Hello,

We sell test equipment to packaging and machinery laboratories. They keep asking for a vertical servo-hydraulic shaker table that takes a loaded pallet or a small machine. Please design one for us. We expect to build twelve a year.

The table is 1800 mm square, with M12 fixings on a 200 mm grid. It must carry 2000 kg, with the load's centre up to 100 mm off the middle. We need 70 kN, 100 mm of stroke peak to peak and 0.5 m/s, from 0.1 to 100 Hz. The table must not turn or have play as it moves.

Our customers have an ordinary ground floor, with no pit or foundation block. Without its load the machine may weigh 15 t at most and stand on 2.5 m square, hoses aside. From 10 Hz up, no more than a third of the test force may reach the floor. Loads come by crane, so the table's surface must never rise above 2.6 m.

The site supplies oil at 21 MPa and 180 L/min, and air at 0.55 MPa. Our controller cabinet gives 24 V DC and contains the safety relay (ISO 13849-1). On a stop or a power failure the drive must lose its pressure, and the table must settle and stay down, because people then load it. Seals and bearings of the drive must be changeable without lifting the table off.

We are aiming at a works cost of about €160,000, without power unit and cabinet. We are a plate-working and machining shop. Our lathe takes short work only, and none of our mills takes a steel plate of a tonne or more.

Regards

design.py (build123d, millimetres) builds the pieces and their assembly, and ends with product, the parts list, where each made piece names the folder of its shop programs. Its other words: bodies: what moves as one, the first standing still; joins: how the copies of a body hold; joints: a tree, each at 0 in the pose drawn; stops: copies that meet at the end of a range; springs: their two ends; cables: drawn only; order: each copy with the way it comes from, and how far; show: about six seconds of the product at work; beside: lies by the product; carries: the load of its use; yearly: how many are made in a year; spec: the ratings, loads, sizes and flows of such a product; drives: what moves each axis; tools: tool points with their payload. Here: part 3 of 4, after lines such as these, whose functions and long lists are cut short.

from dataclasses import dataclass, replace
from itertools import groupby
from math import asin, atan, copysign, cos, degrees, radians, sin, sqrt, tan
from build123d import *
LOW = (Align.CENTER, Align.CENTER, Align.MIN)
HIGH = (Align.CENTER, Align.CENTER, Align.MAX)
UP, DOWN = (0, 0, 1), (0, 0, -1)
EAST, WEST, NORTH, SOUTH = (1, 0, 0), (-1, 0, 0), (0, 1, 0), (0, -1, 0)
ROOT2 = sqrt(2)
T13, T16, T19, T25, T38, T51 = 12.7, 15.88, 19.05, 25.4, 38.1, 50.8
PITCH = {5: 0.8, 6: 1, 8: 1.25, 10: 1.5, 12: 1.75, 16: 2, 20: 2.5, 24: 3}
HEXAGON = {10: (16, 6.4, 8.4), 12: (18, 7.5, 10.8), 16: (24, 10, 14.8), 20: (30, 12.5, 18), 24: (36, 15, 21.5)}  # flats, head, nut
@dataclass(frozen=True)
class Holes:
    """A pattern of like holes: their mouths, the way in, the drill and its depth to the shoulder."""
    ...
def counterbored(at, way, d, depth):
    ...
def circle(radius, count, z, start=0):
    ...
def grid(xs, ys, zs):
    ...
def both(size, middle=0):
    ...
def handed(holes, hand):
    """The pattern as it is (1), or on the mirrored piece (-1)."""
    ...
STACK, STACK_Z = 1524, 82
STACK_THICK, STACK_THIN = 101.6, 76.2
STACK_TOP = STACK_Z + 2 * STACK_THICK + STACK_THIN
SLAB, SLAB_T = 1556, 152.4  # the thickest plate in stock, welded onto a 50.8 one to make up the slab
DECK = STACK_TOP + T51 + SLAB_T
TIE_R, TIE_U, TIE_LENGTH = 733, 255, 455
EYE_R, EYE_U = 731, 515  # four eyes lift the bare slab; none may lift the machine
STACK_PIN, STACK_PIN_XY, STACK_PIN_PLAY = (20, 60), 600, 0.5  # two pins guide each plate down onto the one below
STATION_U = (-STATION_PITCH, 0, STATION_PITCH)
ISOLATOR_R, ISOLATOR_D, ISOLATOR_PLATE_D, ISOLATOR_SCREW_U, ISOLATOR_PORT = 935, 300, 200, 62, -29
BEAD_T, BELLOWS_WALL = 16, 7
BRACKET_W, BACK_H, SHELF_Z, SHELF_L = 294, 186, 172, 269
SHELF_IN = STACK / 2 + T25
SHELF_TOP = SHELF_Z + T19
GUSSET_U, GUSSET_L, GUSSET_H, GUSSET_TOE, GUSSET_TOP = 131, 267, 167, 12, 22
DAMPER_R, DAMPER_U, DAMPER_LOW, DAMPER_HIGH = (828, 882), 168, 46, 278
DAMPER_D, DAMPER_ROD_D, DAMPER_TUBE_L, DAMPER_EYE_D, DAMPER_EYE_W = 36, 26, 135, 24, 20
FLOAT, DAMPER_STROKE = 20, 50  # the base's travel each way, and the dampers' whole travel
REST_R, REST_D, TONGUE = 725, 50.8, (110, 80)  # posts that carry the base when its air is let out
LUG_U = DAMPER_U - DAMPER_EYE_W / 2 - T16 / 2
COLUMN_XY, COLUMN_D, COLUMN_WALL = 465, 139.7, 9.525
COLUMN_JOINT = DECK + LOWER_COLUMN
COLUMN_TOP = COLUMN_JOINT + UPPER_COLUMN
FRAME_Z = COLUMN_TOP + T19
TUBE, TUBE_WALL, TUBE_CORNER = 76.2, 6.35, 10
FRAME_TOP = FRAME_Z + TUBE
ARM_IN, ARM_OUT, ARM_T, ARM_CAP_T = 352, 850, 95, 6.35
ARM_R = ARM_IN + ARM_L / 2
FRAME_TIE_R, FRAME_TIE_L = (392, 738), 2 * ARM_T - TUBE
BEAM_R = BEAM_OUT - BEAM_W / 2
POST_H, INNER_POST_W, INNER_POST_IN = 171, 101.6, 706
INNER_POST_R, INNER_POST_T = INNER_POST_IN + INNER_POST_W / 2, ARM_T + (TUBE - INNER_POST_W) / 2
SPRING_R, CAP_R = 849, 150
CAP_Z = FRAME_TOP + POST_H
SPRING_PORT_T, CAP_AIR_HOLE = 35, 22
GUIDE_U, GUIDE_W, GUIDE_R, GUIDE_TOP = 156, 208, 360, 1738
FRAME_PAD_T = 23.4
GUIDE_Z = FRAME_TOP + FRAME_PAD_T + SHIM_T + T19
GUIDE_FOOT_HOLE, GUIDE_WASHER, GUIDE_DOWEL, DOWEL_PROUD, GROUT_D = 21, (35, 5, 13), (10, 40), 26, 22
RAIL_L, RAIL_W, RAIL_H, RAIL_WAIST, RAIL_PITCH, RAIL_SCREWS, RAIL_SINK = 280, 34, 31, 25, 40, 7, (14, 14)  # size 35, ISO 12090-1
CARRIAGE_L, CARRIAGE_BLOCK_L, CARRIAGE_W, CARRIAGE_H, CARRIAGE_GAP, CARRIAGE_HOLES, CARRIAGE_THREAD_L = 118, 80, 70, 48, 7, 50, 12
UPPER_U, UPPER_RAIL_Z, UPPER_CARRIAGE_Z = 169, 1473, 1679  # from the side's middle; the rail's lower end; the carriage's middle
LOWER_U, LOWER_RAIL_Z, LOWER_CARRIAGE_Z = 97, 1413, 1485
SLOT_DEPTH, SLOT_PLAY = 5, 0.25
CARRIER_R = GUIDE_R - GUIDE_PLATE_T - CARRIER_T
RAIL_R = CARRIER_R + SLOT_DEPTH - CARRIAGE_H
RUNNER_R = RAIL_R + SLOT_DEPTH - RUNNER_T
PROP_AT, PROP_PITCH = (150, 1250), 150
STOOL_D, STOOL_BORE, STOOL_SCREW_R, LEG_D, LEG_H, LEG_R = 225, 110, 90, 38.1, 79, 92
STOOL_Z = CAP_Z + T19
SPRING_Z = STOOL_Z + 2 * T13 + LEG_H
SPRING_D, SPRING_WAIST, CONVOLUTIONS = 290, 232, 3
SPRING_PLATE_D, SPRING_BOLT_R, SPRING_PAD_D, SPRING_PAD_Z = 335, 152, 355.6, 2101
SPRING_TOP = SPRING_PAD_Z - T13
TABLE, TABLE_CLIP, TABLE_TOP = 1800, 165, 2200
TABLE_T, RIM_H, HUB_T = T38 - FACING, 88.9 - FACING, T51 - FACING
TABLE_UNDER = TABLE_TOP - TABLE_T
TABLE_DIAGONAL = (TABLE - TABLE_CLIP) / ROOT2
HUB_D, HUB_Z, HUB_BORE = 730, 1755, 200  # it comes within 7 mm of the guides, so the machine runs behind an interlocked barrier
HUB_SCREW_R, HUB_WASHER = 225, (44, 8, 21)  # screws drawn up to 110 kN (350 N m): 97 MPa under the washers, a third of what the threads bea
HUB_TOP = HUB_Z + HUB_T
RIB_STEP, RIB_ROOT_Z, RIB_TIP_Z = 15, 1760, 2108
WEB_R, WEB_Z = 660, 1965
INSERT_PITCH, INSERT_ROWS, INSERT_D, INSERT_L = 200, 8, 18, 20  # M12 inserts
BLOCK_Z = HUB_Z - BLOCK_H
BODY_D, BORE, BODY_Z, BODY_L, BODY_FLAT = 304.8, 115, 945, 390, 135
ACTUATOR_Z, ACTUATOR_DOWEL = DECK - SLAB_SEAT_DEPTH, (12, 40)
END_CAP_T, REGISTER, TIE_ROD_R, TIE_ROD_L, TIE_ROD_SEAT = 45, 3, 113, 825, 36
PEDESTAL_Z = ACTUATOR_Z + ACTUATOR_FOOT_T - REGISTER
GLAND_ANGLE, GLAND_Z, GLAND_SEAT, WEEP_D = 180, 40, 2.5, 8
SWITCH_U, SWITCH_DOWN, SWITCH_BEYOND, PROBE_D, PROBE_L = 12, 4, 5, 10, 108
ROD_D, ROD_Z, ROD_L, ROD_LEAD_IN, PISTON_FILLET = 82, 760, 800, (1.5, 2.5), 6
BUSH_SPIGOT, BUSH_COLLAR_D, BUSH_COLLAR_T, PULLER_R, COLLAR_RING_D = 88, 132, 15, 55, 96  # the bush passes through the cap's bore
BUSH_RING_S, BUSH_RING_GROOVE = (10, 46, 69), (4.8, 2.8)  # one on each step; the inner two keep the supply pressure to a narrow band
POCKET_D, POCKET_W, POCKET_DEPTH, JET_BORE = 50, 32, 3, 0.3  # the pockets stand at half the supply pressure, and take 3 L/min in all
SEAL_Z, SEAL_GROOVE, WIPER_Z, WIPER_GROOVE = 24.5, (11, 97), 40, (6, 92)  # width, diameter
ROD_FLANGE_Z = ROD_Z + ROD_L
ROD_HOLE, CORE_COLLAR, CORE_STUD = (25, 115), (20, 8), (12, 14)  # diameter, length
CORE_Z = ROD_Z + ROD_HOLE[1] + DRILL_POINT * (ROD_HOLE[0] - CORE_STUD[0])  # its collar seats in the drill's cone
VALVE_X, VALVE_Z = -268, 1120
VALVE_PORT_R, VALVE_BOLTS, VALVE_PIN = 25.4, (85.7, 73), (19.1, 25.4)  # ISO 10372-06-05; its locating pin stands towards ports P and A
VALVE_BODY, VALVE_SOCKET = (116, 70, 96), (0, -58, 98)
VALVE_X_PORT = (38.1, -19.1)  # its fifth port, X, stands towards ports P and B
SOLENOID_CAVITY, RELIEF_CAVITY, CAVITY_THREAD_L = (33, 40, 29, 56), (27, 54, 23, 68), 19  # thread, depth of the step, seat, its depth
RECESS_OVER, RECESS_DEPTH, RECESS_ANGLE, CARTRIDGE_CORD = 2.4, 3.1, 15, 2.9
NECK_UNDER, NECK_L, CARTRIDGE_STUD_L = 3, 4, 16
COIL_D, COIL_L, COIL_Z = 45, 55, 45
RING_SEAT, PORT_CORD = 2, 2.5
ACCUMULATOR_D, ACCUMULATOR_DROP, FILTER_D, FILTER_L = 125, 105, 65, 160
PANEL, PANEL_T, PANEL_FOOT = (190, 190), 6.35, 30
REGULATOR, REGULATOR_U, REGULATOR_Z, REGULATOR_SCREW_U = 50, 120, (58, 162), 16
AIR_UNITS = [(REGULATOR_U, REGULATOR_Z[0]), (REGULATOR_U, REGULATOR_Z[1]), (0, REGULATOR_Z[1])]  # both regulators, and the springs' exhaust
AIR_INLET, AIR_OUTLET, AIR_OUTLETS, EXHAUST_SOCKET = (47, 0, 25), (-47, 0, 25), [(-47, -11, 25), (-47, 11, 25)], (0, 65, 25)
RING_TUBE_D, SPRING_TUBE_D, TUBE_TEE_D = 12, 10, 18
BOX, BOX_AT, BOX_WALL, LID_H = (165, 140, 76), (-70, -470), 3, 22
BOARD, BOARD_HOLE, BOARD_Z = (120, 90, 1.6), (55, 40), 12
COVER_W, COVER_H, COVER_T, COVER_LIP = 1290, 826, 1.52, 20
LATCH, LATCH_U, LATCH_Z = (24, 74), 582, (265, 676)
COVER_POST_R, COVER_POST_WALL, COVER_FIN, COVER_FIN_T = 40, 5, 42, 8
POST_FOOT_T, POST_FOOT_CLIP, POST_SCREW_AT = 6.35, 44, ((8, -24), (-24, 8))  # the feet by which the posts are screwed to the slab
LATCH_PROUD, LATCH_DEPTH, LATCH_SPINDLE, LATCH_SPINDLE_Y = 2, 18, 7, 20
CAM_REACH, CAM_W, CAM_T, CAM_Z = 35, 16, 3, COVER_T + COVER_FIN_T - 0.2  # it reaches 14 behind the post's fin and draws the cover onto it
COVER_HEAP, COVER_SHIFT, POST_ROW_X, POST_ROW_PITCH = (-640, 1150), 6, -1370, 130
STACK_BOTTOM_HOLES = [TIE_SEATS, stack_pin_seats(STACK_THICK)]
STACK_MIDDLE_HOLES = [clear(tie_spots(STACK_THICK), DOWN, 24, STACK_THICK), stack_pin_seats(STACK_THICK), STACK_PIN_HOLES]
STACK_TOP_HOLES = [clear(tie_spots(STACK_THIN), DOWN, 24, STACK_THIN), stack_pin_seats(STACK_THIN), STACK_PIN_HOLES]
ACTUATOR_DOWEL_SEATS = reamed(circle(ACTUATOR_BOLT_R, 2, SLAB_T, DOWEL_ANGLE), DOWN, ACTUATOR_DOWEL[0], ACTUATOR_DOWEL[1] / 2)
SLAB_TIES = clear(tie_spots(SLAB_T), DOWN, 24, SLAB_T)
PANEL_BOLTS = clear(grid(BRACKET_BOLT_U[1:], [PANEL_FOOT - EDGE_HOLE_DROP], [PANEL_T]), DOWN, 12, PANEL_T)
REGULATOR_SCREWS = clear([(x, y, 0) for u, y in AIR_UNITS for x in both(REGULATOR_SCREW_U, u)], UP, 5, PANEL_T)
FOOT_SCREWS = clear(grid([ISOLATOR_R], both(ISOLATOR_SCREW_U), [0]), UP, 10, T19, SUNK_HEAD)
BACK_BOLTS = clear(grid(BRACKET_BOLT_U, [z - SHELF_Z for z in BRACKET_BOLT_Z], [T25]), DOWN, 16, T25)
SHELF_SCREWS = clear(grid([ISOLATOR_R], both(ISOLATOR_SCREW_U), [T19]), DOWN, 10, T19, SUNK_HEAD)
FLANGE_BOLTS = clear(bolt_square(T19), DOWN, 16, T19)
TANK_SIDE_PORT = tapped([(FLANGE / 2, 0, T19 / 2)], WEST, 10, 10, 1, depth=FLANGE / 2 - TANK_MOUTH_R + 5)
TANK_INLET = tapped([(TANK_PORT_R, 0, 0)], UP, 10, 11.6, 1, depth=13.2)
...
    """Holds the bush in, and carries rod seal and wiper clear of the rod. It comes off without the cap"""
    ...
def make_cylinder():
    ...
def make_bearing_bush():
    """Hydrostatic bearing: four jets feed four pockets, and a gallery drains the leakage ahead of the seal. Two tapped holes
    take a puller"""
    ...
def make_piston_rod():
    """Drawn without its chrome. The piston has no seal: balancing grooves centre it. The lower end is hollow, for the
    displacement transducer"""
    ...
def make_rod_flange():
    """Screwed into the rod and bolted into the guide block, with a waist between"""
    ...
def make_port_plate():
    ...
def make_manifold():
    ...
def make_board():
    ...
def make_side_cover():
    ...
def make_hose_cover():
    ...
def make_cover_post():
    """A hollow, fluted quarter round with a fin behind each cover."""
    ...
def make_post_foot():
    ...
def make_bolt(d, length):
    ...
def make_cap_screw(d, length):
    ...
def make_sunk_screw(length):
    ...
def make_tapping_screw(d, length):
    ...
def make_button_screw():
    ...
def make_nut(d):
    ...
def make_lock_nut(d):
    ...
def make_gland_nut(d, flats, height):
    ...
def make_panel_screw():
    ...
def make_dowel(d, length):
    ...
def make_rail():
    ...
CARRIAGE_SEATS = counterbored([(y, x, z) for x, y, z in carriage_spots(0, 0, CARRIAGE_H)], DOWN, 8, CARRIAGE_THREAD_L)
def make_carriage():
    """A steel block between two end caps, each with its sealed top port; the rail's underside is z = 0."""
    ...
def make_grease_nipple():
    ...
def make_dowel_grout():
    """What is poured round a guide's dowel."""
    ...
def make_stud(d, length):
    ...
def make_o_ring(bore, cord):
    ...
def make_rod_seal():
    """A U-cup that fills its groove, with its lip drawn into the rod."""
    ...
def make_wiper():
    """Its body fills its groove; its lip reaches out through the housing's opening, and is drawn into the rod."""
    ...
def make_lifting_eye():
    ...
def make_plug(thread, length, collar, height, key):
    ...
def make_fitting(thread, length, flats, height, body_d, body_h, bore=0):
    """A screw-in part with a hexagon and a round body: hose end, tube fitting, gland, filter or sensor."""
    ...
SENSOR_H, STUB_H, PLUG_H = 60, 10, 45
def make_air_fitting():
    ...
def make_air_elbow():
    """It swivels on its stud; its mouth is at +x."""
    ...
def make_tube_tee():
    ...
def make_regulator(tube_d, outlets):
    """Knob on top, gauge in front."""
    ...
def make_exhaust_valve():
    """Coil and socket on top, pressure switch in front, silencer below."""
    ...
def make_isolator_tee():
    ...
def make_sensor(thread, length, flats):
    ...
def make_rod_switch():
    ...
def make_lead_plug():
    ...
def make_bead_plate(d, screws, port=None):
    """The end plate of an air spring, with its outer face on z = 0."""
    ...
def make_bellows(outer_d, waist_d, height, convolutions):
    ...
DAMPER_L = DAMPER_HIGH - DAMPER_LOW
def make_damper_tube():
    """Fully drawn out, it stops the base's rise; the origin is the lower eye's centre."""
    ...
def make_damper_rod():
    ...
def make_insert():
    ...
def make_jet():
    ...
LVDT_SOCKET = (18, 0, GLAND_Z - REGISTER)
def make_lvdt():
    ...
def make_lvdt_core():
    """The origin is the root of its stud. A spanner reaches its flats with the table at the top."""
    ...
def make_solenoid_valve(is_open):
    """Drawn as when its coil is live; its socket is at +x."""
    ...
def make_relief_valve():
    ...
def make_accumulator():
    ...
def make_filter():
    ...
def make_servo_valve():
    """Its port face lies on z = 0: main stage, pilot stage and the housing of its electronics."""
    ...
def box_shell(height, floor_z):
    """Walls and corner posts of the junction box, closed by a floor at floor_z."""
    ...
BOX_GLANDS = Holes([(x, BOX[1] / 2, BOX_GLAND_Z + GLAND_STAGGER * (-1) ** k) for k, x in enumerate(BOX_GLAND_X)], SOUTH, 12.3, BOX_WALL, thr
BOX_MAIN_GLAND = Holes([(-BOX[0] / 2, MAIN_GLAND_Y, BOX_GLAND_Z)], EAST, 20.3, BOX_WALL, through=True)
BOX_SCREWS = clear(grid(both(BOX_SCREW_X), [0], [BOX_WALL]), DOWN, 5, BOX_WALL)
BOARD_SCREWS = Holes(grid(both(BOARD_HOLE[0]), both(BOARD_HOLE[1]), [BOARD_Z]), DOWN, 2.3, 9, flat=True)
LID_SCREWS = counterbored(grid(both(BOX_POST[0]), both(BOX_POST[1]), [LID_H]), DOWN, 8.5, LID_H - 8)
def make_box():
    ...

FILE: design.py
def make_box_lid():
    with BuildPart() as lid:
        box_shell(LID_H, LID_H - BOX_WALL)
        drill(LID_SCREWS, Holes(LID_SCREWS.at, DOWN, 4.3, LID_H, through=True))
    return lid.part


LATCH_SCREW_SEAT = counterbored([(0, LATCH_SPINDLE_Y, CAM_Z + CAM_T - 0.2)], DOWN, 5, 11)


def make_latch():
    """Snaps into its cut-out; the cover's outer face is z = 0. The button lets the lever spring out, and the lever turns the spindle."""
    width, length = LATCH[0] - 4, LATCH[1] - 4
    with BuildPart() as latch:
        Box(*LATCH, LATCH_PROUD, align=HIGH)
        Box(width, length, CAM_Z, align=LOW)
        with Locations((0, -length / 4, 0)):
            Box(width, length / 2, LATCH_DEPTH, align=LOW)
        with Locations((0, 0, COVER_T)):
            Box(LATCH[0] - 2.8, 20, 2, align=LOW)
        with Locations(LATCH_SCREW_SEAT.at[0]):
            Box(LATCH_SPINDLE, LATCH_SPINDLE, CAM_T, align=HIGH)
        with BuildSketch(Plane.XY.offset(-LATCH_PROUD)):  # the seams round lever and button
            with Locations((0, 10)):
                RectangleRounded(17, 46, 2)
                RectangleRounded(15, 44, 1, mode=Mode.SUBTRACT)
            with Locations((0, -24)):
                Circle(7.5)
                Circle(6.5, mode=Mode.SUBTRACT)
        extrude(amount=1, mode=Mode.SUBTRACT)
        drill(LATCH_SCREW_SEAT)
    return latch.part


def make_latch_cam():
    with BuildPart() as cam:
        with BuildSketch():
            with Locations(((CAM_REACH - CAM_W / 2) / 2, 0)):
                SlotOverall(CAM_REACH + CAM_W / 2, CAM_W)
            Rectangle(LATCH_SPINDLE + 0.1, LATCH_SPINDLE + 0.1, mode=Mode.SUBTRACT)
        extrude(amount=CAM_T)
    return cam.part


# ================================================================ where the copies stand
def lift(z):
    return Pos(0, 0, z)


def each(places, *within):
    """Every place of the second list inside every place of the first."""
    return [outer * inner for outer in places for inner in within]


def seats(places, holes, rise=0):
    """A screw or fitting in each hole of a pattern, on its counterbore's floor if it has one."""
    out = -Vector(holes.way)
    return each(places, *[Plane(Vector(mouth) + out * (rise - holes.flat * holes.depth), z_dir=out).location for mouth in holes.at])


def edgewise(x, y, z, thickness):
    """Stands a plate in a radial plane, centred on y."""
    return Pos(x, y + thickness / 2, z) * Rot(90, 0, 0)


def facing(x, z):
    """Stands a plate across the radius, with its top face outward."""
    return Pos(x, 0, z) * Plane.YZ.location


FLIP, HERE = Rot(180, 0, 0), [Location()]
SIDES = [Rot(0, 0, 90 * k) for k in range(4)]
CORNERS = each(SIDES, Rot(0, 0, 45))
STATIONS = each(SIDES, *[Pos(0, u, 0) for u in STATION_U])
DAMPERS = each(STATIONS, *[Pos(r, u, DAMPER_LOW) * Rot(0, 0, 0 if u < 0 else 180) for u in both(DAMPER_U) for r in DAMPER_R])
COLUMNS = [Pos(x * COLUMN_XY, y * COLUMN_XY, 0) * Rot(0, 0, inlet) for x, y, inlet in ((1, 1, -90), (-1, 1, 0), (-1, -1, 90), (1, -1, -90))]
OUTLET_SIDES = (-1, -1, -1, 1)  # of the diagonal
ARMS = each(CORNERS, *[Pos(0, t, 0) for t in both(ARM_T)])
SPRINGS = each(CORNERS, Pos(SPRING_R, 0, 0))
GUIDES = each(SIDES, *[Pos(0, u, 0) for u in both(GUIDE_U)])
ENDS = [lift(BODY_Z) * FLIP, lift(BODY_Z + BODY_L)]
ISOLATOR_SCREW_SPOTS, SPRING_SCREW_SPOTS = grid([0], both(ISOLATOR_SCREW_U), [0]), circle(STOOL_SCREW_R, 4, 0)
ISOLATOR_H, SPRING_H = SHELF_Z - T19 - 2 * BEAD_T, SPRING_TOP - SPRING_Z - 2 * BEAD_T


def guide_seats(r, holes):
    """A screw or nipple in each hole of a pattern, on the left and right carriers or runners in the order of the guides."""
    return [place for side in SIDES for hand in (-1, 1) for place in seats([side * facing(r, 0)], handed(holes, hand))]


def on_rail(u, r, z):
    """Stands a rail or carriage upright at each guide, with the rail's underside at r."""
    return each(SIDES, *[Pos(0, v, 0) * facing(r, z) * Rot(0, 0, 90) for v in both(u)])


def web_places(spans):
    """Each web starts at the rib before it."""
    return each(SIDES, *[Rot(0, 0, (a + b - web_angle(b - a)) / 2) * Plane((WEB_R, 0, TABLE_UNDER), NORTH, WEST).location for a, b in spans])


AT = {}
AT["Stack bottom"], AT["Stack middle"], AT["Stack top"] = ([lift(STACK_Z + k * STACK_THICK)] for k in range(3))
AT["Under slab"], AT["Slab"] = [lift(STACK_TOP)], [lift(DECK - SLAB_T)]
AT["Tie stud"], AT["Tie washer"], AT["Tie nut"] = (seats(AT["Slab"], SLAB_TIES, rise) for rise in (34, 0, 4))
AT["Stack pin"] = [place for name, holes in (("Stack bottom", STACK_BOTTOM_HOLES), ("Stack middle", STACK_MIDDLE_HOLES), ("Stack top", STACK_TOP_HOLES))
                   for place in seats(AT[name], holes[1], -STACK_PIN[1] / 2)]
AT["Lifting eye"] = [Pos(u, -EYE_R, DECK) * Rot(0, 0, turn) for u, turn in ((-EYE_U, 20), (EYE_U, 110))]

AT["Foot plate"] = STATIONS
AT["Rest post"] = each(STATIONS, Pos(REST_R, 0, T19))
AT["Damper lug"] = each(STATIONS, *[edgewise(0, u, T19, T16) for u in both(LUG_U)])
AT["Isolator bottom"] = each(STATIONS, Pos(ISOLATOR_R, 0, T19))
AT["Isolator bellows"] = each(AT["Isolator bottom"], lift(BEAD_T))
AT["Isolator top"] = each(STATIONS, Pos(ISOLATOR_R, 0, SHELF_Z) * FLIP)
AT["Isolator tee"] = each(STATIONS, Pos(ISOLATOR_R + ISOLATOR_PORT, 0, SHELF_Z))
AT["Foot screw"] = seats(STATIONS, FOOT_SCREWS)
AT["Bracket back"] = each(STATIONS, facing(STACK / 2, SHELF_Z))
AT["Bracket shelf"] = each(STATIONS, lift(SHELF_Z))
AT["Gusset"] = each(STATIONS, *[edgewise(SHELF_IN, u, SHELF_TOP, T16) for u in both(GUSSET_U)])
AT["Shelf screw"] = seats(AT["Bracket shelf"], SHELF_SCREWS)
AT["Bracket bolt"] = seats(AT["Bracket back"], BACK_BOLTS)
AT["Damper tube"] = AT["Damper rod"] = DAMPERS
AT["Lower damper bolt"] = each(DAMPERS, Rot(90, 0, 0) * lift(DAMPER_EYE_W / 2))
AT["Upper damper bolt"] = each(DAMPERS, lift(DAMPER_L) * Rot(90, 0, 0) * lift(DAMPER_U - GUSSET_U - T16 / 2))

AT["Air panel"] = [STATIONS[8] * facing(SLAB / 2, DECK - PANEL_FOOT)]
AT["Isolator regulator"], AT["Spring regulator"], AT["Exhaust valve"] = (each(AT["Air panel"], Pos(*spot, PANEL_T)) for spot in AIR_UNITS)
AT["Panel bolt"], AT["Regulator screw"] = seats(AT["Air panel"], PANEL_BOLTS), seats(AT["Air panel"], REGULATOR_SCREWS)
AT["Tube tee"] = [Pos(-620, -180, DECK + TUBE_TEE_D / 2) * Rot(0, 0, 90) * FLIP, Pos(270, -445, DECK + TUBE_TEE_D / 2) * Rot(0, 0, -50)]

AT["Column foot"], AT["Lower column"], AT["Column head"], AT["Tank bottom"], AT["Upper column"], AT["Frame flange"] = (
    each(COLUMNS, lift(z)) for z in (DECK, DECK + T19, COLUMN_JOINT - T19, COLUMN_JOINT, COLUMN_JOINT + T19, COLUMN_TOP))
AT["Tank top"] = each(COLUMNS, lift(COLUMN_TOP - T19) * Rot(0, 0, 90))
AT["Column foot bolt"] = seats(AT["Column foot"], FLANGE_BOLTS)
AT["Column joint bolt"] = seats(AT["Tank bottom"], FLANGE_BOLTS)
AT["Column joint nut"] = each(seats(AT["Column head"], FLANGE_BOLTS, -T19), FLIP)
AT["Frame nut"] = each(seats(AT["Tank top"], FLANGE_BOLTS, -T19), FLIP)
AT["Frame stud"] = each(AT["Frame nut"], lift(33))
AT["Tank plug"] = seats(AT["Tank bottom"], TANK_SIDE_PORT)
AT["Tank inlet"] = seats(AT["Tank bottom"], TANK_INLET)
AT["Tank outlet"] = [top * Plane(TANK_SIDE_PORT.at[0], (0, -side, 0), EAST).location for top, side in zip(AT["Tank top"], OUTLET_SIDES)]

AT["Frame arm"] = each(ARMS, Pos(ARM_R, 0, FRAME_Z + TUBE / 2))
AT["Arm cap"] = each(ARMS, facing(ARM_OUT - ARM_CAP_T, FRAME_Z + TUBE / 2))
AT["Frame tie"] = each(CORNERS, *[Pos(r, 0, FRAME_Z + TUBE / 2) * Rot(0, 0, 90) for r in FRAME_TIE_R])
AT["Frame beam"] = each(SIDES, Pos(BEAM_R, 0, FRAME_Z + TUBE / 2) * Rot(0, 0, -90))
AT["Corbel"] = each(CORNERS, *[Pos(ARM_OUT + TUBE / 2, t, FRAME_Z) * Rot(0, 0, 0 if t < 0 else -90) for t in both(ARM_T)])
AT["Outer post"] = each(ARMS, Plane((ARM_OUT + TUBE / 2, 0, FRAME_TOP + POST_H / 2), UP, NORTH).location)
AT["Inner post"] = each(CORNERS, *[Plane((INNER_POST_R, t, FRAME_TOP + POST_H / 2), UP, NORTH).location for t in both(INNER_POST_T)])
AT["Lintel"] = each(CORNERS, Pos(INNER_POST_R, 0, CAP_Z - TUBE / 2) * Rot(0, 0, 90))
AT["Post cap"] = each(SPRINGS, lift(CAP_Z))
AT["Frame pad"] = each(GUIDES, lift(FRAME_TOP))

AT["Guide shim"], AT["Guide base"], AT["Guide plate"] = (each(GUIDES, lift(z)) for z in (FRAME_TOP + FRAME_PAD_T, GUIDE_Z - T19, GUIDE_Z))
AT["Carrier"] = AT["Left carrier"] = each(SIDES, facing(CARRIER_R, 0))
AT["Runner"] = AT["Left runner"] = each(SIDES, facing(RUNNER_R, 0))
AT["Rail"], AT["Carriage"] = (on_rail(UPPER_U, RAIL_R, z) for z in (UPPER_RAIL_Z + RAIL_L / 2, UPPER_CARRIAGE_Z))
AT["Lower rail"], AT["Lower carriage"] = (each(on_rail(LOWER_U, CARRIER_R + SLOT_DEPTH, z), FLIP) for z in (LOWER_RAIL_Z + RAIL_L / 2, LOWER_CARRIAGE_Z))
AT["Guide base screw"] = seats(AT["Guide base"], GUIDE_BASE_SCREWS)
AT["Guide washer"], AT["Guide foot screw"] = (seats(AT["Guide plate"], GUIDE_FOOT_SCREWS, rise) for rise in (0, GUIDE_WASHER[1]))
AT["Guide dowel"], AT["Dowel grout"] = seats(AT["Guide base"], GUIDE_DOWEL_SEATS, DOWEL_PROUD - GUIDE_DOWEL[1]), seats(AT["Guide plate"], GROUT_HOLES)
AT["Carrier screw"] = seats(AT["Guide plate"], GUIDE_PLATE_SCREWS)
AT["Carriage screw"], AT["Carrier nipple"] = (guide_seats(CARRIER_R, holes) for holes in (CARRIAGE_SCREWS, CARRIER_NIPPLES))
AT["Runner screw"], AT["Lower carriage screw"], AT["Runner nipple"] = (
    guide_seats(RUNNER_R, holes) for holes in (RUNNER_SCREWS, LOWER_CARRIAGE_SCREWS, RUNNER_NIPPLES))
AT["Rail screw"], AT["Lower rail screw"] = (seats(AT[rail], RAIL_SCREW_SEATS) for rail in ("Rail", "Lower rail"))
AT["Guide block"] = [lift(BLOCK_Z)]
AT["Hub washer"], AT["Hub screw"] = (seats(AT["Guide block"], BLOCK_SCREWS, rise) for rise in (0, HUB_WASHER[1]))
AT["Accelerometer"] = seats(AT["Guide block"], ACCELEROMETER_SEAT)

AT["Stool disc"] = each(SPRINGS, lift(STOOL_Z), lift(SPRING_Z) * FLIP)
AT["Stool leg"] = each(SPRINGS, *[Pos(*p) for p in circle(LEG_R, 4, STOOL_Z + T13, 45)])
AT["Stool screw"] = seats(AT["Stool disc"], STOOL_SCREWS)
AT["Spring bottom"], AT["Spring bellows"], AT["Spring plate"] = (each(SPRINGS, lift(z)) for z in (SPRING_Z, SPRING_Z + BEAD_T, SPRING_TOP))
AT["Spring top"] = each(AT["Spring plate"], FLIP)
AT["Spring inlet"] = each(AT["Spring bottom"], Pos(0, SPRING_PORT_T, 0) * FLIP)
AT["Spring screw"] = seats(AT["Spring plate"], SPRING_PLATE_SCREWS)
AT["Spring bolt"] = seats(AT["Spring plate"], SPRING_PLATE_BOLTS)

AT["Table top"], AT["Hub plate"], AT["Hub tube"] = [lift(TABLE_UNDER)], [lift(HUB_Z)], [lift(HUB_TOP)]
AT["Long rim"] = each(SIDES, Pos(0, (TABLE - T25) / 2, TABLE_TOP - RIM_H / 2))
AT["Corner rim"] = each(CORNERS, Pos(0, TABLE_DIAGONAL - T25 / 2, TABLE_TOP - RIM_H / 2))
AT["Middle rib"], AT["Side rib"], AT["Corner rib"] = (
    each(SIDES, *[Rot(0, 0, k * RIB_STEP) * edgewise(0, 0, HUB_Z, T19) for k in steps]) for steps in ((0,), (-1, 1), (-2, 2)))
AT["Ring web"] = web_places([(k * RIB_STEP, (k + 1) * RIB_STEP) for k in range(-2, 2)])
AT["Corner web"] = web_places([(2 * RIB_STEP, 4 * RIB_STEP)])
AT["Spring pad"] = each(SPRINGS, lift(SPRING_PAD_Z))
AT["Table insert"] = seats(AT["Table top"], INSERT_SEATS)

AT["Actuator dowel"] = seats(AT["Slab"], ACTUATOR_DOWEL_SEATS, -ACTUATOR_DOWEL[1] / 2)
AT["Actuator foot"], AT["Pedestal"] = [lift(ACTUATOR_Z)], [lift(PEDESTAL_Z) * Rot(0, 0, GLAND_ANGLE)]
AT["Cylinder"] = AT["Port plate"] = AT["Manifold"] = HERE
AT["End cap"] = AT["Bearing bush"] = AT["Seal housing"] = ENDS
AT["Drain ring"], AT["Jet ring"], AT["Bush ring"] = (each(ENDS, lift(-s)) for s in BUSH_RING_S)
AT["Rod seal"], AT["Wiper"] = each(ENDS, lift(SEAL_Z)), each(ENDS, lift(WIPER_Z))
AT["Collar ring"] = each(ENDS, lift(BUSH_COLLAR_T - RING_SEAT / 2))
AT["Jet"] = [place for end in ENDS for seat in JET_SEATS for place in seats([end], seat, -0.5)]
AT["Cap screw"] = seats(ENDS, HOUSING_SCREWS)
AT["Tie rod"], AT["Tie rod nut"] = seats(AT["Actuator foot"], TIE_ROD_SEATS, TIE_ROD_L - TIE_ROD_SEAT), seats(ENDS[1:], TIE_ROD_HOLES)
AT["Actuator screw"] = seats(AT["Actuator foot"], ACTUATOR_BOLTS)
AT["LVDT"], AT["LVDT core"] = each(AT["Pedestal"], lift(REGISTER)), [lift(CORE_Z)]
AT["LVDT plug"] = each(AT["LVDT"], Plane(LVDT_SOCKET, z_dir=EAST).location)
AT["Pedestal gland"], AT["Rod switch"] = (seats(AT["Pedestal"], seat) for seat in PEDESTAL_SEATS)
AT["Piston rod"], AT["Rod flange"] = [lift(ROD_Z)], [lift(ROD_FLANGE_Z)]
AT["Rod flange screw"] = seats(AT["Rod flange"], ROD_FLANGE_SCREWS)

AT["Servo valve"] = [Plane((VALVE_X, VALVE_Y, VALVE_Z), EAST, NORTH).location * Rot(0, 0, 180)]
AT["Valve screw"] = [Pos(x, y + VALVE_BODY[1], z) * Rot(-90, 0, 0) for x, y, z in VALVE_SCREW_SPOTS]
AT["Valve ring"] = each(AT["Servo valve"], *[Pos(*p) for p in circle(VALVE_PORT_R, 4, RING_SEAT / 2)])
AT["Main ring"] = [place for holes in MAIN_RING_SEATS for place in seats(HERE, holes, RING_SEAT / 2)]
AT["Pilot ring"] = seats(HERE, PILOT_RING_SEATS, RING_SEAT / 2)
AT["Valve pilot ring"] = each(AT["Servo valve"], Pos(*VALVE_X_PORT, RING_SEAT / 2))
AT["Plate screw"], AT["Manifold screw"] = seats(HERE, PLATE_SCREWS), seats(HERE, MANIFOLD_SCREWS)
AT["Gallery plug"] = [place for holes in (TOP_GALLERIES, JET_GALLERY, LIFT_GALLERY) for place in seats(HERE, holes)]
AT["Dump hose end"], AT["Pilot plug"] = seats(HERE, DUMP_PORT), seats(HERE, PILOT_PLUG)
SOLENOID_VALVES = ("Shut-off valve", "Dump valve", "Low-pressure valve")
for name, (mouth, *_) in zip(SOLENOID_VALVES, CAVITIES):
    AT[name] = [Plane(mouth.at[0], DOWN, -Vector(mouth.way)).location]
AT["Relief valve"] = [Pos(CROSS_PORT_CAVITY[0].at[0])]
AT["Cartridge ring"], AT["Relief ring"] = (each([AT[name][0] for name in valves], lift(-RECESS_DEPTH / 2)) for valves in (SOLENOID_VALVES, ["Relief valve"]))
AT["Drain hose end"], AT["Filter"] = seats(HERE, DRAIN_GALLERY), seats(HERE, PRESSURE_PORT)
AT["Hose end"] = seats(HERE, PRESSURE_PORT, FILTER_L) + seats(HERE, RETURN_PORT)
AT["Accumulator"] = seats(HERE, ACCUMULATOR_PORTS)
AT["Pressure transducer"], AT["Pressure switch"] = seats(HERE, TRANSDUCER_PORTS), seats(HERE, SWITCH_PORT)
COIL_SOCKET = Plane((COIL_D / 2, 0, COIL_Z), z_dir=EAST).location
SENSOR_SOCKET = lift(SENSOR_H)
# The first six leads go to the junction box; the others belong to the stop circuit, and go straight to the cabinet
AT["Lead plug"] = [*each(AT["Low-pressure valve"], COIL_SOCKET), *each(AT["Servo valve"], Plane(VALVE_SOCKET, z_dir=SOUTH).location),
                   *each(AT["Rod switch"][1:] + AT["Pressure transducer"], SENSOR_SOCKET),
                   *each(AT["Dump valve"] + AT["Shut-off valve"], COIL_SOCKET), *each(AT["Pressure switch"] + AT["Rod switch"][:1], SENSOR_SOCKET),
                   *each(AT["Exhaust valve"], Plane(EXHAUST_SOCKET, z_dir=NORTH).location)]

AT["Junction box"] = [Pos(*BOX_AT, DECK)]
AT["Box lid"], AT["Board"] = each(AT["Junction box"], lift(BOX[2])), each(AT["Junction box"], lift(BOARD_Z))
AT["Box washer"], AT["Box screw"] = (seats(AT["Junction box"], BOX_SCREWS, rise) for rise in (0, 1))
AT["Lid screw"] = seats(AT["Box lid"], LID_SCREWS)
AT["Board screw"] = seats(AT["Junction box"], BOARD_SCREWS, BOARD_SCREWS.depth + BOARD[2])
AT["Box gland"], AT["Main gland"] = seats(AT["Junction box"], BOX_GLANDS), seats(AT["Junction box"], BOX_MAIN_GLAND)
AT["Box gland nut"], AT["Main gland nut"] = (each(AT[gland], lift(-BOX_WALL) * FLIP) for gland in ("Box gland", "Main gland"))

HEAP = [Pos(COVER_HEAP[0], COVER_HEAP[1] - k * COVER_SHIFT, LATCH_PROUD + k * (LATCH_PROUD + LATCH_DEPTH)) for k in range(4)]
AT["Hose cover"], AT["Side cover"] = HEAP[:1], HEAP[1:]
AT["Latch"] = each(HEAP, *[Pos(*p) for p in grid(both(LATCH_U), LATCH_Z, [0])])
AT["Latch cam"] = each(HEAP, *[Pos(x, y + LATCH_SPINDLE_Y, CAM_Z) * Rot(0, 0, 0 if x > 0 else 180) for x, y, _ in grid(both(LATCH_U), LATCH_Z, [0])])
AT["Cam screw"] = each(AT["Latch cam"], lift(CAM_T))

FOOT_DROP, FIN_DROP = (2 * COVER_FIN - POST_FOOT_CLIP) / ROOT2, (COVER_FIN + COVER_FIN_T - FIN_FACE) / ROOT2
ON_FINS = Rot(-90 - degrees(atan((FOOT_DROP - FIN_DROP) / (COVER_H - POST_FOOT_T))), 0, 0) * Pos(0, -FOOT_DROP, -POST_FOOT_T) * Rot(0, 0, -135)
POST_ROW = [Pos(POST_ROW_X - k * POST_ROW_PITCH, COVER_HEAP[1], 0) for k in range(4)]
AT["Cover post"] = AT["Post foot"] = each(POST_ROW, ON_FINS)
AT["Post screw"] = each(POST_ROW, *[Pos(u, -40, 8) * FLIP for u in both(15)])
AT["Cover screw"] = [place for post in AT["Cover post"] for holes in COVER_POST_HOLES for place in seats([post], holes)]
AT["Service prop"] = [Pos(PROP_AT[0] + k * PROP_PITCH, PROP_AT[1], 0) for k in range(4)]


def copies(name, piece):
    return [place * piece for place in AT[name]]


if __name__ == "__main__":
    assembly = Compound(children=[
        *copies("Foot plate", make_foot_plate()),  # Foot plate
        *copies("Rest post", make_rest_post()),  # Rest post
        *copies("Damper lug", make_damper_lug()),  # Damper lug
        *copies("Isolator bottom", make_bead_plate(ISOLATOR_PLATE_D, ISOLATOR_SCREW_SPOTS)),  # Isolator bottom
        *copies("Isolator bellows", make_bellows(ISOLATOR_D, ISOLATOR_PLATE_D - 10, ISOLATOR_H, 1)),  # Isolator bellows
        *copies("Isolator top", make_bead_plate(ISOLATOR_PLATE_D, ISOLATOR_SCREW_SPOTS, ((ISOLATOR_PORT, 0), 14))),  # Isolator top
        *copies("Isolator tee", make_isolator_tee()),  # Isolator tee
        *copies("Foot screw", make_sunk_screw(30)),  # Foot screw
        *copies("Shelf screw", make_sunk_screw(30)),  # Shelf screw
        *copies("Bracket back", make_bracket_back()),  # Bracket back
        *copies("Bracket shelf", make_bracket_shelf()),  # Bracket shelf
        *copies("Gusset", make_gusset()),  # Gusset
        *copies("Bracket bolt", make_bolt(16, 50)),  # Bracket bolt
        *copies("Damper tube", make_damper_tube()),  # Damper tube
        *copies("Damper rod", make_damper_rod()),  # Damper rod
        *copies("Lower damper bolt", make_bolt(10, 35)),  # Lower damper bolt
        *copies("Upper damper bolt", make_bolt(10, 70)),  # Upper damper bolt
        *copies("Stack bottom", make_stack_bottom()),  # Stack bottom
        *copies("Stack middle", make_stack_middle()),  # Stack middle
        *copies("Stack top", make_stack_top()),  # Stack top
        *copies("Under slab", make_under_slab()),  # Under slab
        *copies("Slab", make_slab()),  # Slab
        *copies("Stack pin", make_dowel(*STACK_PIN)),  # Stack pin
        *copies("Tie stud", make_stud(24, TIE_LENGTH)),  # Tie stud
        *copies("Tie washer", round_stock(44, 4, 25)),  # Tie washer
        *copies("Tie nut", make_nut(24)),  # Tie nut
        *copies("Lifting eye", make_lifting_eye()),  # Lifting eye
        *copies("Air panel", make_air_panel()),  # Air panel
        *copies("Panel bolt", make_bolt(12, 20)),  # Panel bolt
        *copies("Isolator regulator", make_regulator(RING_TUBE_D, AIR_OUTLETS)),  # Isolator regulator
        *copies("Spring regulator", make_regulator(SPRING_TUBE_D, [AIR_OUTLET])),  # Spring regulator
        *copies("Exhaust valve", make_exhaust_valve()),  # Exhaust valve
        *copies("Regulator screw", make_cap_screw(5, 16)),  # Regulator screw
        *copies("Tube tee", make_tube_tee()),  # Tube tee
        *copies("Column foot", make_column_foot()),  # Column foot
        *copies("Lower column", make_lower_column()),  # Lower column
        *copies("Column head", make_column_head()),  # Column head
        *copies("Tank bottom", make_tank_bottom()),  # Tank bottom
        *copies("Upper column", make_upper_column()),  # Upper column
        *copies("Tank top", make_tank_top()),  # Tank top
        *copies("Column foot bolt", make_bolt(16, 45)),  # Column foot bolt
        *copies("Column joint bolt", make_bolt(16, 60)),  # Column joint bolt
        *copies("Column joint nut", make_lock_nut(16)),  # Column joint nut
        *copies("Frame stud", make_stud(16, 70)),  # Frame stud
        *copies("Frame nut", make_lock_nut(16)),  # Frame nut
        *copies("Tank plug", make_plug(10, 8, 14, 3, 5)),  # Tank plug
        *copies("Tank inlet", make_air_fitting()),  # Tank inlet
        *copies("Tank outlet", make_air_elbow()),  # Tank outlet
        *copies("Frame flange", make_frame_flange()),  # Frame flange
        *copies("Frame arm", make_frame_arm()),  # Frame arm
        *copies("Arm cap", make_arm_cap()),  # Arm cap
        *copies("Frame tie", make_frame_tie()),  # Frame tie
        *copies("Frame beam", make_frame_beam()),  # Frame beam
        *copies("Corbel", make_corbel()),  # Corbel
        *copies("Outer post", make_outer_post()),  # Outer post
        *copies("Inner post", make_inner_post()),  # Inner post
        *copies("Lintel", make_lintel()),  # Lintel
        *copies("Post cap", make_post_cap()),  # Post cap
        *copies("Frame pad", make_frame_pad()),  # Frame pad
        *copies("Guide shim", make_guide_shim()),  # Guide shim
        *copies("Guide base", make_guide_base()),  # Guide base
        *copies("Guide plate", make_guide_plate()),  # Guide plate
        *copies("Carrier", make_carrier()),  # Carrier
        *copies("Left carrier", make_left_carrier()),  # Left carrier
        *copies("Carrier nipple", make_grease_nipple()),  # Carrier nipple
        *copies("Lower rail", make_rail()),  # Lower rail
        *copies("Lower rail screw", make_cap_screw(8, 30)),  # Lower rail screw
        *copies("Carriage", make_carriage()),  # Carriage
        *copies("Guide base screw", make_cap_screw(8, 30)),  # Guide base screw
        *copies("Guide washer", round_stock(*GUIDE_WASHER)),  # Guide washer
        *copies("Guide foot screw", make_cap_screw(12, 50)),  # Guide foot screw
        *copies("Guide dowel", make_dowel(*GUIDE_DOWEL)),  # Guide dowel
        *copies("Dowel grout", make_dowel_grout()),  # Dowel grout
        *copies("Carrier screw", make_cap_screw(12, 40)),  # Carrier screw
        *copies("Carriage screw", make_cap_screw(8, 16)),  # Carriage screw
        *copies("Stool disc", make_stool_disc()),  # Stool disc
        *copies("Stool leg", make_stool_leg()),  # Stool leg
        *copies("Stool screw", make_cap_screw(10, 25)),  # Stool screw
        *copies("Spring bottom", make_bead_plate(STOOL_D, SPRING_SCREW_SPOTS, ((0, SPRING_PORT_T), 10))),  # Spring bottom
        *copies("Spring bellows", make_bellows(SPRING_D, SPRING_WAIST, SPRING_H, CONVOLUTIONS)),  # Spring bellows
        *copies("Spring top", make_bead_plate(STOOL_D, SPRING_SCREW_SPOTS)),  # Spring top
        *copies("Spring inlet", make_air_fitting()),  # Spring inlet
        *copies("Spring plate", make_spring_plate()),  # Spring plate
        *copies("Spring screw", make_sunk_screw(25)),  # Spring screw
        *copies("Spring bolt", make_bolt(12, 35)),  # Spring bolt
        *copies("Table top", make_table_top()),  # Table top
        *copies("Long rim", make_long_rim()),  # Long rim
        *copies("Corner rim", make_corner_rim()),  # Corner rim
        *copies("Hub tube", make_hub_tube()),  # Hub tube
        *copies("Hub plate", make_hub_plate()),  # Hub plate
        *copies("Middle rib", make_middle_rib()),  # Middle rib
        *copies("Side rib", make_side_rib()),  # Side rib
        *copies("Corner rib", make_corner_rib()),  # Corner rib
        *copies("Ring web", make_ring_web()),  # Ring web
        *copies("Corner web", make_corner_web()),  # Corner web
        *copies("Spring pad", make_spring_pad()),  # Spring pad
        *copies("Table insert", make_insert()),  # Table insert
        *copies("Guide block", make_guide_block()),  # Guide block
        *copies("Hub washer", round_stock(*HUB_WASHER)),  # Hub washer
        *copies("Hub screw", make_cap_screw(20, 150)),  # Hub screw
        *copies("Runner", make_runner()),  # Runner
        *copies("Left runner", make_left_runner()),  # Left runner
        *copies("Runner nipple", make_grease_nipple()),  # Runner nipple
        *copies("Runner screw", make_cap_screw(16, 45)),  # Runner screw
        *copies("Lower carriage", make_carriage()),  # Lower carriage
        *copies("Lower carriage screw", make_cap_screw(8, 30)),  # Lower carriage screw
        *copies("Rail", make_rail()),  # Rail
        *copies("Rail screw", make_cap_screw(8, 30)),  # Rail screw
        *copies("Accelerometer", make_fitting(6, 6, 19, 10, 16, 22)),  # Accelerometer
        *copies("Actuator dowel", make_dowel(*ACTUATOR_DOWEL)),  # Actuator dowel
        *copies("Actuator foot", make_actuator_foot()),  # Actuator foot
        *copies("Pedestal", make_pedestal()),  # Pedestal
        *copies("Cylinder", make_cylinder()),  # Cylinder
        *copies("End cap", make_end_cap()),  # End cap
        *copies("Bearing bush", make_bearing_bush()),  # Bearing bush
        *copies("Drain ring", make_o_ring(115, 3.5)),  # Drain ring
        *copies("Jet ring", make_o_ring(112, 3.5)),  # Jet ring
        *copies("Bush ring", make_o_ring(109, 3.5)),  # Bush ring
        *copies("Collar ring", make_o_ring(91, PORT_CORD)),  # Collar ring
        *copies("Seal housing", make_seal_housing()),  # Seal housing
        *copies("Rod seal", make_rod_seal()),  # Rod seal
        *copies("Wiper", make_wiper()),  # Wiper
        *copies("Jet", make_jet()),  # Jet
        *copies("Cap screw", make_cap_screw(12, 40)),  # Cap screw
        *copies("Tie rod", make_stud(24, TIE_ROD_L)),  # Tie rod
        *copies("Tie rod nut", make_lock_nut(24)),  # Tie rod nut
        *copies("Actuator screw", make_cap_screw(20, 90)),  # Actuator screw
        *copies("LVDT", make_lvdt()),  # LVDT
        *copies("LVDT core", make_lvdt_core()),  # LVDT core
        *copies("LVDT plug", make_lead_plug()),  # LVDT plug
        *copies("Pedestal gland", make_fitting(12, 8, 15, 3.5, 15, 18.5, 6.5)),  # Pedestal gland
        *copies("Rod switch", make_rod_switch()),  # Rod switch
        *copies("Piston rod", make_piston_rod()),  # Piston rod
        *copies("Rod flange", make_rod_flange()),  # Rod flange
        *copies("Rod flange screw", make_cap_screw(16, 70)),  # Rod flange screw
        *copies("Port plate", make_port_plate()),  # Port plate
        *copies("Manifold", make_manifold()),  # Manifold
        *copies("Servo valve", make_servo_valve()),  # Servo valve
        *copies("Shut-off valve", make_solenoid_valve(True)),  # Shut-off valve
        *copies("Dump valve", make_solenoid_valve(False)),  # Dump valve
        *copies("Low-pressure valve", make_solenoid_valve(False)),  # Low-pressure valve
        *copies("Relief valve", make_relief_valve()),  # Relief valve
        *copies("Cartridge ring", make_o_ring(29.6, CARTRIDGE_CORD)),  # Cartridge ring
        *copies("Relief ring", make_o_ring(23.6, CARTRIDGE_CORD)),  # Relief ring
        *copies("Valve screw", make_cap_screw(10, 85)),  # Valve screw
        *copies("Valve ring", make_o_ring(17, PORT_CORD)),  # Valve ring
        *copies("Main ring", make_o_ring(17, PORT_CORD)),  # Main ring
        *copies("Pilot ring", make_o_ring(11, PORT_CORD)),  # Pilot ring
        *copies("Valve pilot ring", make_o_ring(11, PORT_CORD)),  # Valve pilot ring
        *copies("Plate screw", make_cap_screw(12, 70)),  # Plate screw
        *copies("Manifold screw", make_cap_screw(12, 150)),  # Manifold screw
        *copies("Gallery plug", make_plug(22, 14, 27, 4, 10)),  # Gallery plug
        *copies("Pilot plug", make_plug(22, 14, 27, 4, 10)),  # Pilot plug
        *copies("Dump hose end", make_fitting(22, 13, 27, 22, 28, 45, 12)),  # Dump hose end
        *copies("Drain hose end", make_fitting(22, 13, 27, 22, 28, 45, 12)),  # Drain hose end
        *copies("Filter", make_filter()),  # Filter
        *copies("Hose end", make_fitting(27, 16, 41, 26, 44, 60, 16)),  # Hose end
        *copies("Accumulator", make_accumulator()),  # Accumulator
        *copies("Pressure transducer", make_sensor(14, 11, 19)),  # Pressure transducer
        *copies("Pressure switch", make_sensor(18, 12, 24)),  # Pressure switch
        *copies("Lead plug", make_lead_plug()),  # Lead plug
        *copies("Junction box", make_box()),  # Junction box
        *copies("Box lid", make_box_lid()),  # Box lid
        *copies("Board", make_board()),  # Board
        *copies("Box washer", round_stock(10, 1, 5.3)),  # Box washer
        *copies("Box screw", make_cap_screw(5, 12)),  # Box screw
        *copies("Board screw", make_tapping_screw(2.9, 9.5)),  # Board screw
        *copies("Lid screw", make_tapping_screw(3.9, 19)),  # Lid screw
        *copies("Box gland", make_fitting(12, 8, 15, 3.5, 15, 18.5, 6.5)),  # Box gland
        *copies("Main gland", make_fitting(20, 9, 24, 5, 24, 22, 12)),  # Main gland
        *copies("Box gland nut", make_gland_nut(12, 15, 2.8)),  # Box gland nut
        *copies("Main gland nut", make_gland_nut(20, 24, 3)),  # Main gland nut
        *copies("Hose cover", make_hose_cover()),  # Hose cover
        *copies("Side cover", make_side_cover()),  # Side cover
        *copies("Latch", make_latch()),  # Latch
        *copies("Latch cam", make_latch_cam()),  # Latch cam
        *copies("Cam screw", make_button_screw()),  # Cam screw
        *copies("Cover post", make_cover_post()),  # Cover post
        *copies("Post foot", make_post_foot()),  # Post foot
        *copies("Post screw", make_cap_screw(8, 20)),  # Post screw
        *copies("Cover screw", make_panel_screw()),  # Cover screw
        *copies("Service prop", make_service_prop()),  # Service prop
    ])

# ================================================================ the product
STEEL, ALLOY_STEEL, PLATE_ALLOY, BAR_ALLOY = "mild steel S235", "alloy steel 42CrMo4", "aluminium 5052-H32", "aluminium 6061-T6"
CREAM, GREY, BRACKET_GREY, BLACK, BLACKENED = "#d9d8c8 paint", "#686b6d paint", "#555d63 paint", "#17181b paint", "blackened steel"


def made(material, finish, *pieces):
    return {name: {"folder": name.lower().replace(" ", "_"), "material": material, "finish": finish} for name in pieces}


def standard(size, *pieces, finish=BLACKENED):
    return {name: {"bought": size, "finish": finish} for name in pieces}


def thread(d, pitch, length, male=True, at=(0, 0, 0)):
    """A thread from at: a male one runs down, a female one up for a positive length."""
    x, y, z = (*at, 0)[:3]
    return {"male": male, "d": d, "pitch": pitch, "from": [x, y, z], "to": [x, y, z + (-length if male else length)]}


def threads_of(holes, d, pitch, length):
    return [{"male": False, "d": d, "pitch": pitch, "from": list(mouth), "to": list(Vector(mouth) + Vector(holes.way) * length)} for mouth in holes.at]


def socket_thread(at, way):
    return {"male": True, "d": 12, "pitch": 1, "from": list(at), "to": list(Vector(at) + Vector(way) * STUB_H)}


def unit(what, material, finish, grams, *threads):
    return {"bought": what, "material": material, "finish": finish, "grams": grams, "threads": list(threads)}


def lock_nut(d, grams):
    return unit(f"nylon-insert lock nut ISO 7040 M{d}, class 10", "steel C45", BLACKENED, grams, thread(d, PITCH[d], HEXAGON[d][2], False))


def cartridge_thread(sizes):
    return thread(sizes[0], 2, CARTRIDGE_STUD_L - NECK_L, at=(0, 0, -NECK_L))


def solenoid_valve(what):
    return unit(f"{what}, M33x2, sealed nose 29, 180 L/min, 350 bar, coil 24 V 0.8 A", STEEL, BLACK, 950, cartridge_thread(SOLENOID_CAVITY),
                socket_thread((COIL_D / 2, 0, COIL_Z), EAST))


def bead_threads(spots):
    return [thread(10, 1.5, BEAD_T - 2, False, spot) for spot in spots]


ISOLATOR = "single-convolution air spring 300, 10 kN at 0.3 MPa, 8 bar at most"
LOAD_SPRING = "triple-convolution air spring 290, 130 to 420 high, 12 kN at 0.3 MPa, 8 bar at most"
DAMPER, LVDT = f"hydraulic damper with bushed eyes, 36 x 232, {DAMPER_STROKE} stroke, 3.5 kN s/m", "LVDT 150 mm stroke, short body, wide bore, 24 V, 0 to 10 V"
RAIL = f"roller profile rail 35, {RAIL_L} long, with one slim carriage of 61 kN (119 static), medium preload, top ports, anti-fretting grease"
ENCLOSURE, AIR_FITTING = "ABS enclosure 165 x 140 x 98, IP65, supplied drilled", "push-in pneumatic fitting M10x1, sealant-coated, 10 mm tube, 10 bar"
SMALL_GLAND = unit("cable gland M12 x 1.5, cable 3 to 6.5 mm, nylon", "PA6", "light grey", 5, thread(12, 1.5, 8))
FRAME = ("Frame flange", "Frame arm", "Arm cap", "Frame tie", "Frame beam", "Corbel", "Frame pad", "Inner post", "Lintel", "Outer post", "Post cap")
REGULATORS = ("Isolator regulator", "Spring regulator")
SENSOR_STUB = thread(12, 1, STUB_H, at=(0, 0, SENSOR_H + STUB_H))
LEAD_PLUG = unit("keyed plug M12x1, 4 poles, moulded onto its lead", "TPU", "black plastic", 18, thread(12, 1, STUB_H + 1, False))
OIL_PLUG = unit("screw plug M22x1.5 with elastomer seal, 400 bar", STEEL, "zinc steel", 51, thread(22, 1.5, 14))
NIPPLE = unit("grease nipple M6, DIN 71412 A, straight", STEEL, "zinc steel", 3.1, thread(6, 1, 5.5))
AIR_UNIT_THREADS = [thread(5, 0.8, 12, False, (u, 0)) for u in both(REGULATOR_SCREW_U)]
SMALL_HOSE_END = unit("crimped hose end DN16, M22x1.5 stud with elastomer seal", STEEL, "zinc steel", 240, thread(22, 1.5, 13))
PIECES = {
    **made(STEEL, GREY, "Under slab", "Slab"), **made(STEEL, "zinc steel", "Air panel", "Service prop"),
    **made(STEEL, BRACKET_GREY, "Stack bottom", "Stack middle", "Stack top", "Bracket back", "Bracket shelf", "Gusset"),
    **made(STEEL, BLACK, "Foot plate", "Rest post", "Damper lug", "Column foot", "Lower column", "Column head", "Tank bottom", "Upper column", "Tank top",
           "Stool disc", "Stool leg", "Spring plate"),
    **made(STEEL, CREAM, *FRAME),
    **made(STEEL, BLACKENED, "Guide base", "Guide plate", "Carrier", "Left carrier", "Runner", "Left runner"),
    **made("stainless steel 304", "stainless steel", "Guide shim"),
    **made("steel C45", BLACKENED, "Actuator foot", "Seal housing", "Manifold"),
    **made("steel C45", "#92948f paint", "Pedestal", "Cylinder", "Port plate"), **made("steel C45", "nickel", "End cap"),
    **made(ALLOY_STEEL, "chrome", "Piston rod"), **made(ALLOY_STEEL, BLACKENED, "Rod flange"),
    **made("phosphor bronze", "bronze", "Bearing bush"),
    **made(PLATE_ALLOY, CREAM, "Table top", "Hub tube", "Hub plate", "Middle rib", "Side rib", "Corner rib", "Ring web", "Corner web"),
    **made(BAR_ALLOY, CREAM, "Long rim", "Corner rim", "Spring pad"),
    **made(BAR_ALLOY, "aluminium", "Guide block"),
    **made("steel DC01", CREAM, "Side cover", "Hose cover"),
    **made("aluminium 6063-T6", "aluminium", "Cover post"), **made(PLATE_ALLOY, "aluminium", "Post foot"),
    **made("FR4", "green", "Board"),
    **standard("ISO10642 M10x30", "Foot screw", "Shelf screw"), **standard("ISO10642 M10x25", "Spring screw"),
    **standard("ISO4017 M10x35", "Lower damper bolt"), **standard("ISO4017 M10x70", "Upper damper bolt", finish="zinc steel"),
    **standard("ISO4017 M12x35", "Spring bolt"), **standard("ISO4017 M16x45", "Column foot bolt"), **standard("ISO4017 M16x50", "Bracket bolt"),
    **standard("ISO4017 M16x60", "Column joint bolt"),
    **standard("ISO4017 M12x20", "Panel bolt"), **standard("ISO4762 M5x16", "Regulator screw"), **standard("ISO7380 M5x10", "Cam screw", finish="zinc steel"),
    **standard("ISO4762 M5x12", "Box screw"), **standard("ISO4762 M8x16", "Carriage screw"), **standard("ISO4762 M8x20", "Post screw"),
    **standard("ISO4762 M8x30", "Guide base screw", "Rail screw", "Lower rail screw", "Lower carriage screw"),
    **standard("ISO4762 M10x25", "Stool screw"), **standard("ISO4762 M10x85", "Valve screw"), **standard("ISO4762 M12x40", "Carrier screw", "Cap screw"),
    **standard("ISO4762 M12x50", "Guide foot screw"), **standard("ISO4762 M12x70", "Plate screw"), **standard("ISO4762 M12x150", "Manifold screw"),
    **standard("ISO4762 M16x45", "Runner screw"), **standard("ISO4762 M16x70", "Rod flange screw"),
    **standard("ISO4762 M20x90", "Actuator screw"), **standard("ISO4762 M20x150", "Hub screw"),
    **standard("ROD M16x70", "Frame stud"), **standard(f"ROD M24x{TIE_ROD_L}", "Tie rod"), **standard(f"ROD M24x{TIE_LENGTH}", "Tie stud"),
    **standard("ISO2338 20x60", "Stack pin", finish="steel"), **standard("ISO2338 12x40", "Actuator dowel", finish="steel"),
    **standard("ISO2338 10x40", "Guide dowel", finish="steel"),

    "Column joint nut": lock_nut(16, 38), "Frame nut": lock_nut(16, 38), "Tie rod nut": lock_nut(24, 125), **standard("ISO4032 M24", "Tie nut"),
    **standard("ISO7089 M24", "Tie washer", finish="zinc steel"), **standard("NYLON M5", "Box washer", finish="white plastic"),
    **standard("TAPPING 2.9x9.5", "Board screw", finish="zinc steel"), **standard("TAPPING 3.9x19", "Lid screw", finish="zinc steel"),
    # All O-rings are NBR, 90 Shore A
    **standard("ORING 115x3.5", "Drain ring", finish="black rubber"), **standard("ORING 112x3.5", "Jet ring", finish="black rubber"),
    **standard("ORING 109x3.5", "Bush ring", finish="black rubber"), **standard("ORING 11x2.5", "Pilot ring", "Valve pilot ring", finish="black rubber"),
    **standard("ORING 17x2.5", "Main ring", "Valve ring", finish="black rubber"), **standard("ORING 91x2.5", "Collar ring", finish="black rubber"),
    **standard("ORING 29.6x2.9", "Cartridge ring", finish="black rubber"), **standard("ORING 23.6x2.9", "Relief ring", finish="black rubber"),
    "Guide washer": unit("hardened washer DIN 6340 for M12, 13 x 35 x 5", "steel C45", BLACKENED, 32),
    "Hub washer": unit("heavy washer DIN 7349 for M20, 21 x 44 x 8", "steel C45", "zinc steel", 74),
    **{name: unit(RAIL, "bearing steel", "ground steel", 1760) for name in ("Rail", "Lower rail")},
    **{name: unit(RAIL, "bearing steel", "ground steel", 1550, *threads_of(CARRIAGE_SEATS, 8, PITCH[8], CARRIAGE_THREAD_L))
       for name in ("Carriage", "Lower carriage")},
    "Carrier nipple": NIPPLE, "Runner nipple": NIPPLE,
    "Dowel grout": unit("steel-filled epoxy casting resin", "epoxy resin", "dark grey plastic", 22),
    "Isolator bottom": unit(ISOLATOR, STEEL, "zinc steel", 1700, *bead_threads(ISOLATOR_SCREW_SPOTS)),
    "Isolator bellows": unit(ISOLATOR, "rubber NR", "#4a4745 rubber", 1300),
    "Isolator top": unit(ISOLATOR, STEEL, "zinc steel", 1700, *bead_threads(ISOLATOR_SCREW_SPOTS), thread(14, 1.5, BEAD_T, False, (ISOLATOR_PORT, 0))),
    "Spring bottom": unit(LOAD_SPRING, STEEL, "zinc steel", 2100, *bead_threads(SPRING_SCREW_SPOTS), thread(10, 1, BEAD_T, False, (0, SPRING_PORT_T))),
    "Spring bellows": unit(LOAD_SPRING, "rubber NR", "#24262c rubber", 2400),
    "Spring top": unit(LOAD_SPRING, STEEL, "zinc steel", 2100, *bead_threads(SPRING_SCREW_SPOTS)),
    "Damper tube": unit(DAMPER, STEEL, BLACK, 480),
    "Damper rod": unit(DAMPER, STEEL, BLACK, 320),
    "Isolator tee": unit("push-in pneumatic branch tee M14x1.5, sealant-coated, 12 mm tube, 10 bar", "brass C360", "nickel", 60, thread(14, 1.5, 10)),
    **{name: unit(AIR_FITTING, "brass C360", "nickel", 20, thread(10, 1, 5)) for name in ("Tank inlet", "Spring inlet")},
    "Tank outlet": unit("push-in pneumatic swivel elbow M10x1, sealant-coated, 10 mm tube, 10 bar", "brass C360", "nickel", 28, thread(10, 1, 5)),
    "Tube tee": unit("push-in pneumatic union tee, 10 mm tube, 10 bar", "PA6", "light grey", 25),
    **{name: unit(f"relieving air pressure regulator, 10 bar in, 0.5 to 4 bar out, with gauge and {d} mm push-in fittings", "aluminium A380", "aluminium", 420,
                  *AIR_UNIT_THREADS) for name, d in zip(REGULATORS, (RING_TUBE_D, SPRING_TUBE_D))},
    "Exhaust valve": unit("pneumatic soft-start and exhaust valve 3/2, venting when dead, 10 bar, coil 24 V 0.1 A, with silencer, pressure switch 0.1 bar "
                          f"and {SPRING_TUBE_D} mm push-in fittings", "aluminium A380", "aluminium", 520, *AIR_UNIT_THREADS, socket_thread(EXHAUST_SOCKET, NORTH)),
    "Tank plug": unit("screw plug DIN908 M10x1, sealant-coated", STEEL, "zinc steel", 7, thread(10, 1, 8)),
    "Gallery plug": OIL_PLUG, "Pilot plug": OIL_PLUG,
    "Lifting eye": unit("eye bolt DIN580 M20, 1200 kg, steel C15E, zinc-plated", "forged steel C15E", "zinc steel", 420, thread(20, 2.5, 30)),
    "Table insert": unit("key-locking threaded insert M12 in M18x1.5, 20 long, stainless", "stainless steel 304", "stainless steel", 20,
                         thread(INSERT_D, 1.5, INSERT_L), thread(12, 1.75, -INSERT_L, False)),
    "Rod seal": unit("hydraulic rod seal 82 x 97 x 10, u-cup", "rubber NBR", "black rubber", 18),
    "Wiper": unit("rod wiper 82 x 92 x 10, snap-in, with a standing lip", "rubber NBR", "black rubber", 10),
    "Jet": unit(f"orifice screw M6 x 8, {JET_BORE} mm bore, sealant-coated, stainless", "stainless steel 303", "stainless steel", 1.5, thread(6, 1, 8)),
    "LVDT": unit(LVDT, "stainless steel 304", "stainless steel", 600, thread(18, 1.5, 15), socket_thread(LVDT_SOCKET, EAST)),
    "LVDT core": unit(LVDT, "stainless steel 304", "stainless steel", 75, thread(CORE_STUD[0], 1.75, CORE_STUD[1], at=(0, 0, CORE_STUD[1]))),
    "Servo valve": unit("servo valve ISO 10372-06-05, external pilot, 230 L/min, 315 bar, electronics 24 V 0.3 A", STEEL, BLACK, 5500,
                        socket_thread(VALVE_SOCKET, SOUTH)),
    "Shut-off valve": solenoid_valve("solenoid poppet cartridge valve 2/2, normally closed"),
    "Dump valve": solenoid_valve("solenoid poppet cartridge valve 2/2, normally open"),
    "Low-pressure valve": solenoid_valve("proportional relief cartridge with amplifier, 35 bar when dead to 230 bar at 10 V"),
    # It holds a stop from full speed to 117 kN, and what it lets out of one chamber fills the other
    "Relief valve": unit("direct-acting cross-port relief cartridge, both ways, M27x2, sealed nose 23, 180 L/min, set to 230 bar", STEEL, "zinc steel", 400,
                         cartridge_thread(RELIEF_CAVITY)),
    "Filter": unit("in-line pressure filter M27x2, 10 micron, 180 L/min, 315 bar", STEEL, BLACKENED, 2400,
                   thread(27, 2, 16), thread(27, 2, -19, False, (0, 0, FILTER_L))),
    "Hose end": unit("crimped hose end DN25, M27x2 stud with elastomer seal, 280 bar", STEEL, "zinc steel", 650, thread(27, 2, 16)),
    "Drain hose end": SMALL_HOSE_END, "Dump hose end": SMALL_HOSE_END,
    # Precharged to 12.5 MPa on the pressure side and 0.3 MPa on the return
    "Accumulator": unit("hydraulic diaphragm accumulator 0.75 L, 330 bar, M27x2", STEEL, BLACK, 2900, thread(27, 2, 16)),
    "Pressure transducer": unit("pressure transducer 400 bar, M14x1.5, 15 V, 0 to 10 V", "stainless steel 304", "stainless steel", 110, thread(14, 1.5, 11),
                                SENSOR_STUB),
    "Pressure switch": unit("pressure switch 5 bar, proof against 400, change-over, M18x1.5, 24 V 1 A", STEEL, "zinc steel", 180, thread(18, 1.5, 12), SENSOR_STUB),
    "Rod switch": unit(f"inductive proximity switch for cylinders, M14x1.5, probe {PROBE_D} x {PROBE_L}, range 4 mm, antivalent, 24 V 15 mA",
                       "stainless steel 304", "stainless steel", 160, thread(14, 1.5, 11), SENSOR_STUB),
    "Lead plug": LEAD_PLUG, "LVDT plug": LEAD_PLUG,
    "Accelerometer": unit("IEPE accelerometer 100 mV/g, M6 stud", "stainless steel 304", "stainless steel", 50, thread(6, 1, 6)),
    "Junction box": unit(ENCLOSURE, "ABS", "white plastic", 260),
    "Box lid": unit(ENCLOSURE, "ABS", "white plastic", 120),
    "Box gland": SMALL_GLAND, "Pedestal gland": SMALL_GLAND,
    "Main gland": unit("cable gland M20 x 1.5, cable 6 to 12 mm, nylon", "PA6", "light grey", 12, thread(20, 1.5, 9)),
    "Box gland nut": unit("hex lock nut M12x1.5, 15 across flats, 2.8 high", "brass C360", "nickel", 2.3, thread(12, 1.5, 2.8, False)),
    "Main gland nut": unit("hex lock nut M20x1.5, 24 across flats, 3 high", "brass C360", "nickel", 4.7, thread(20, 1.5, 3, False)),
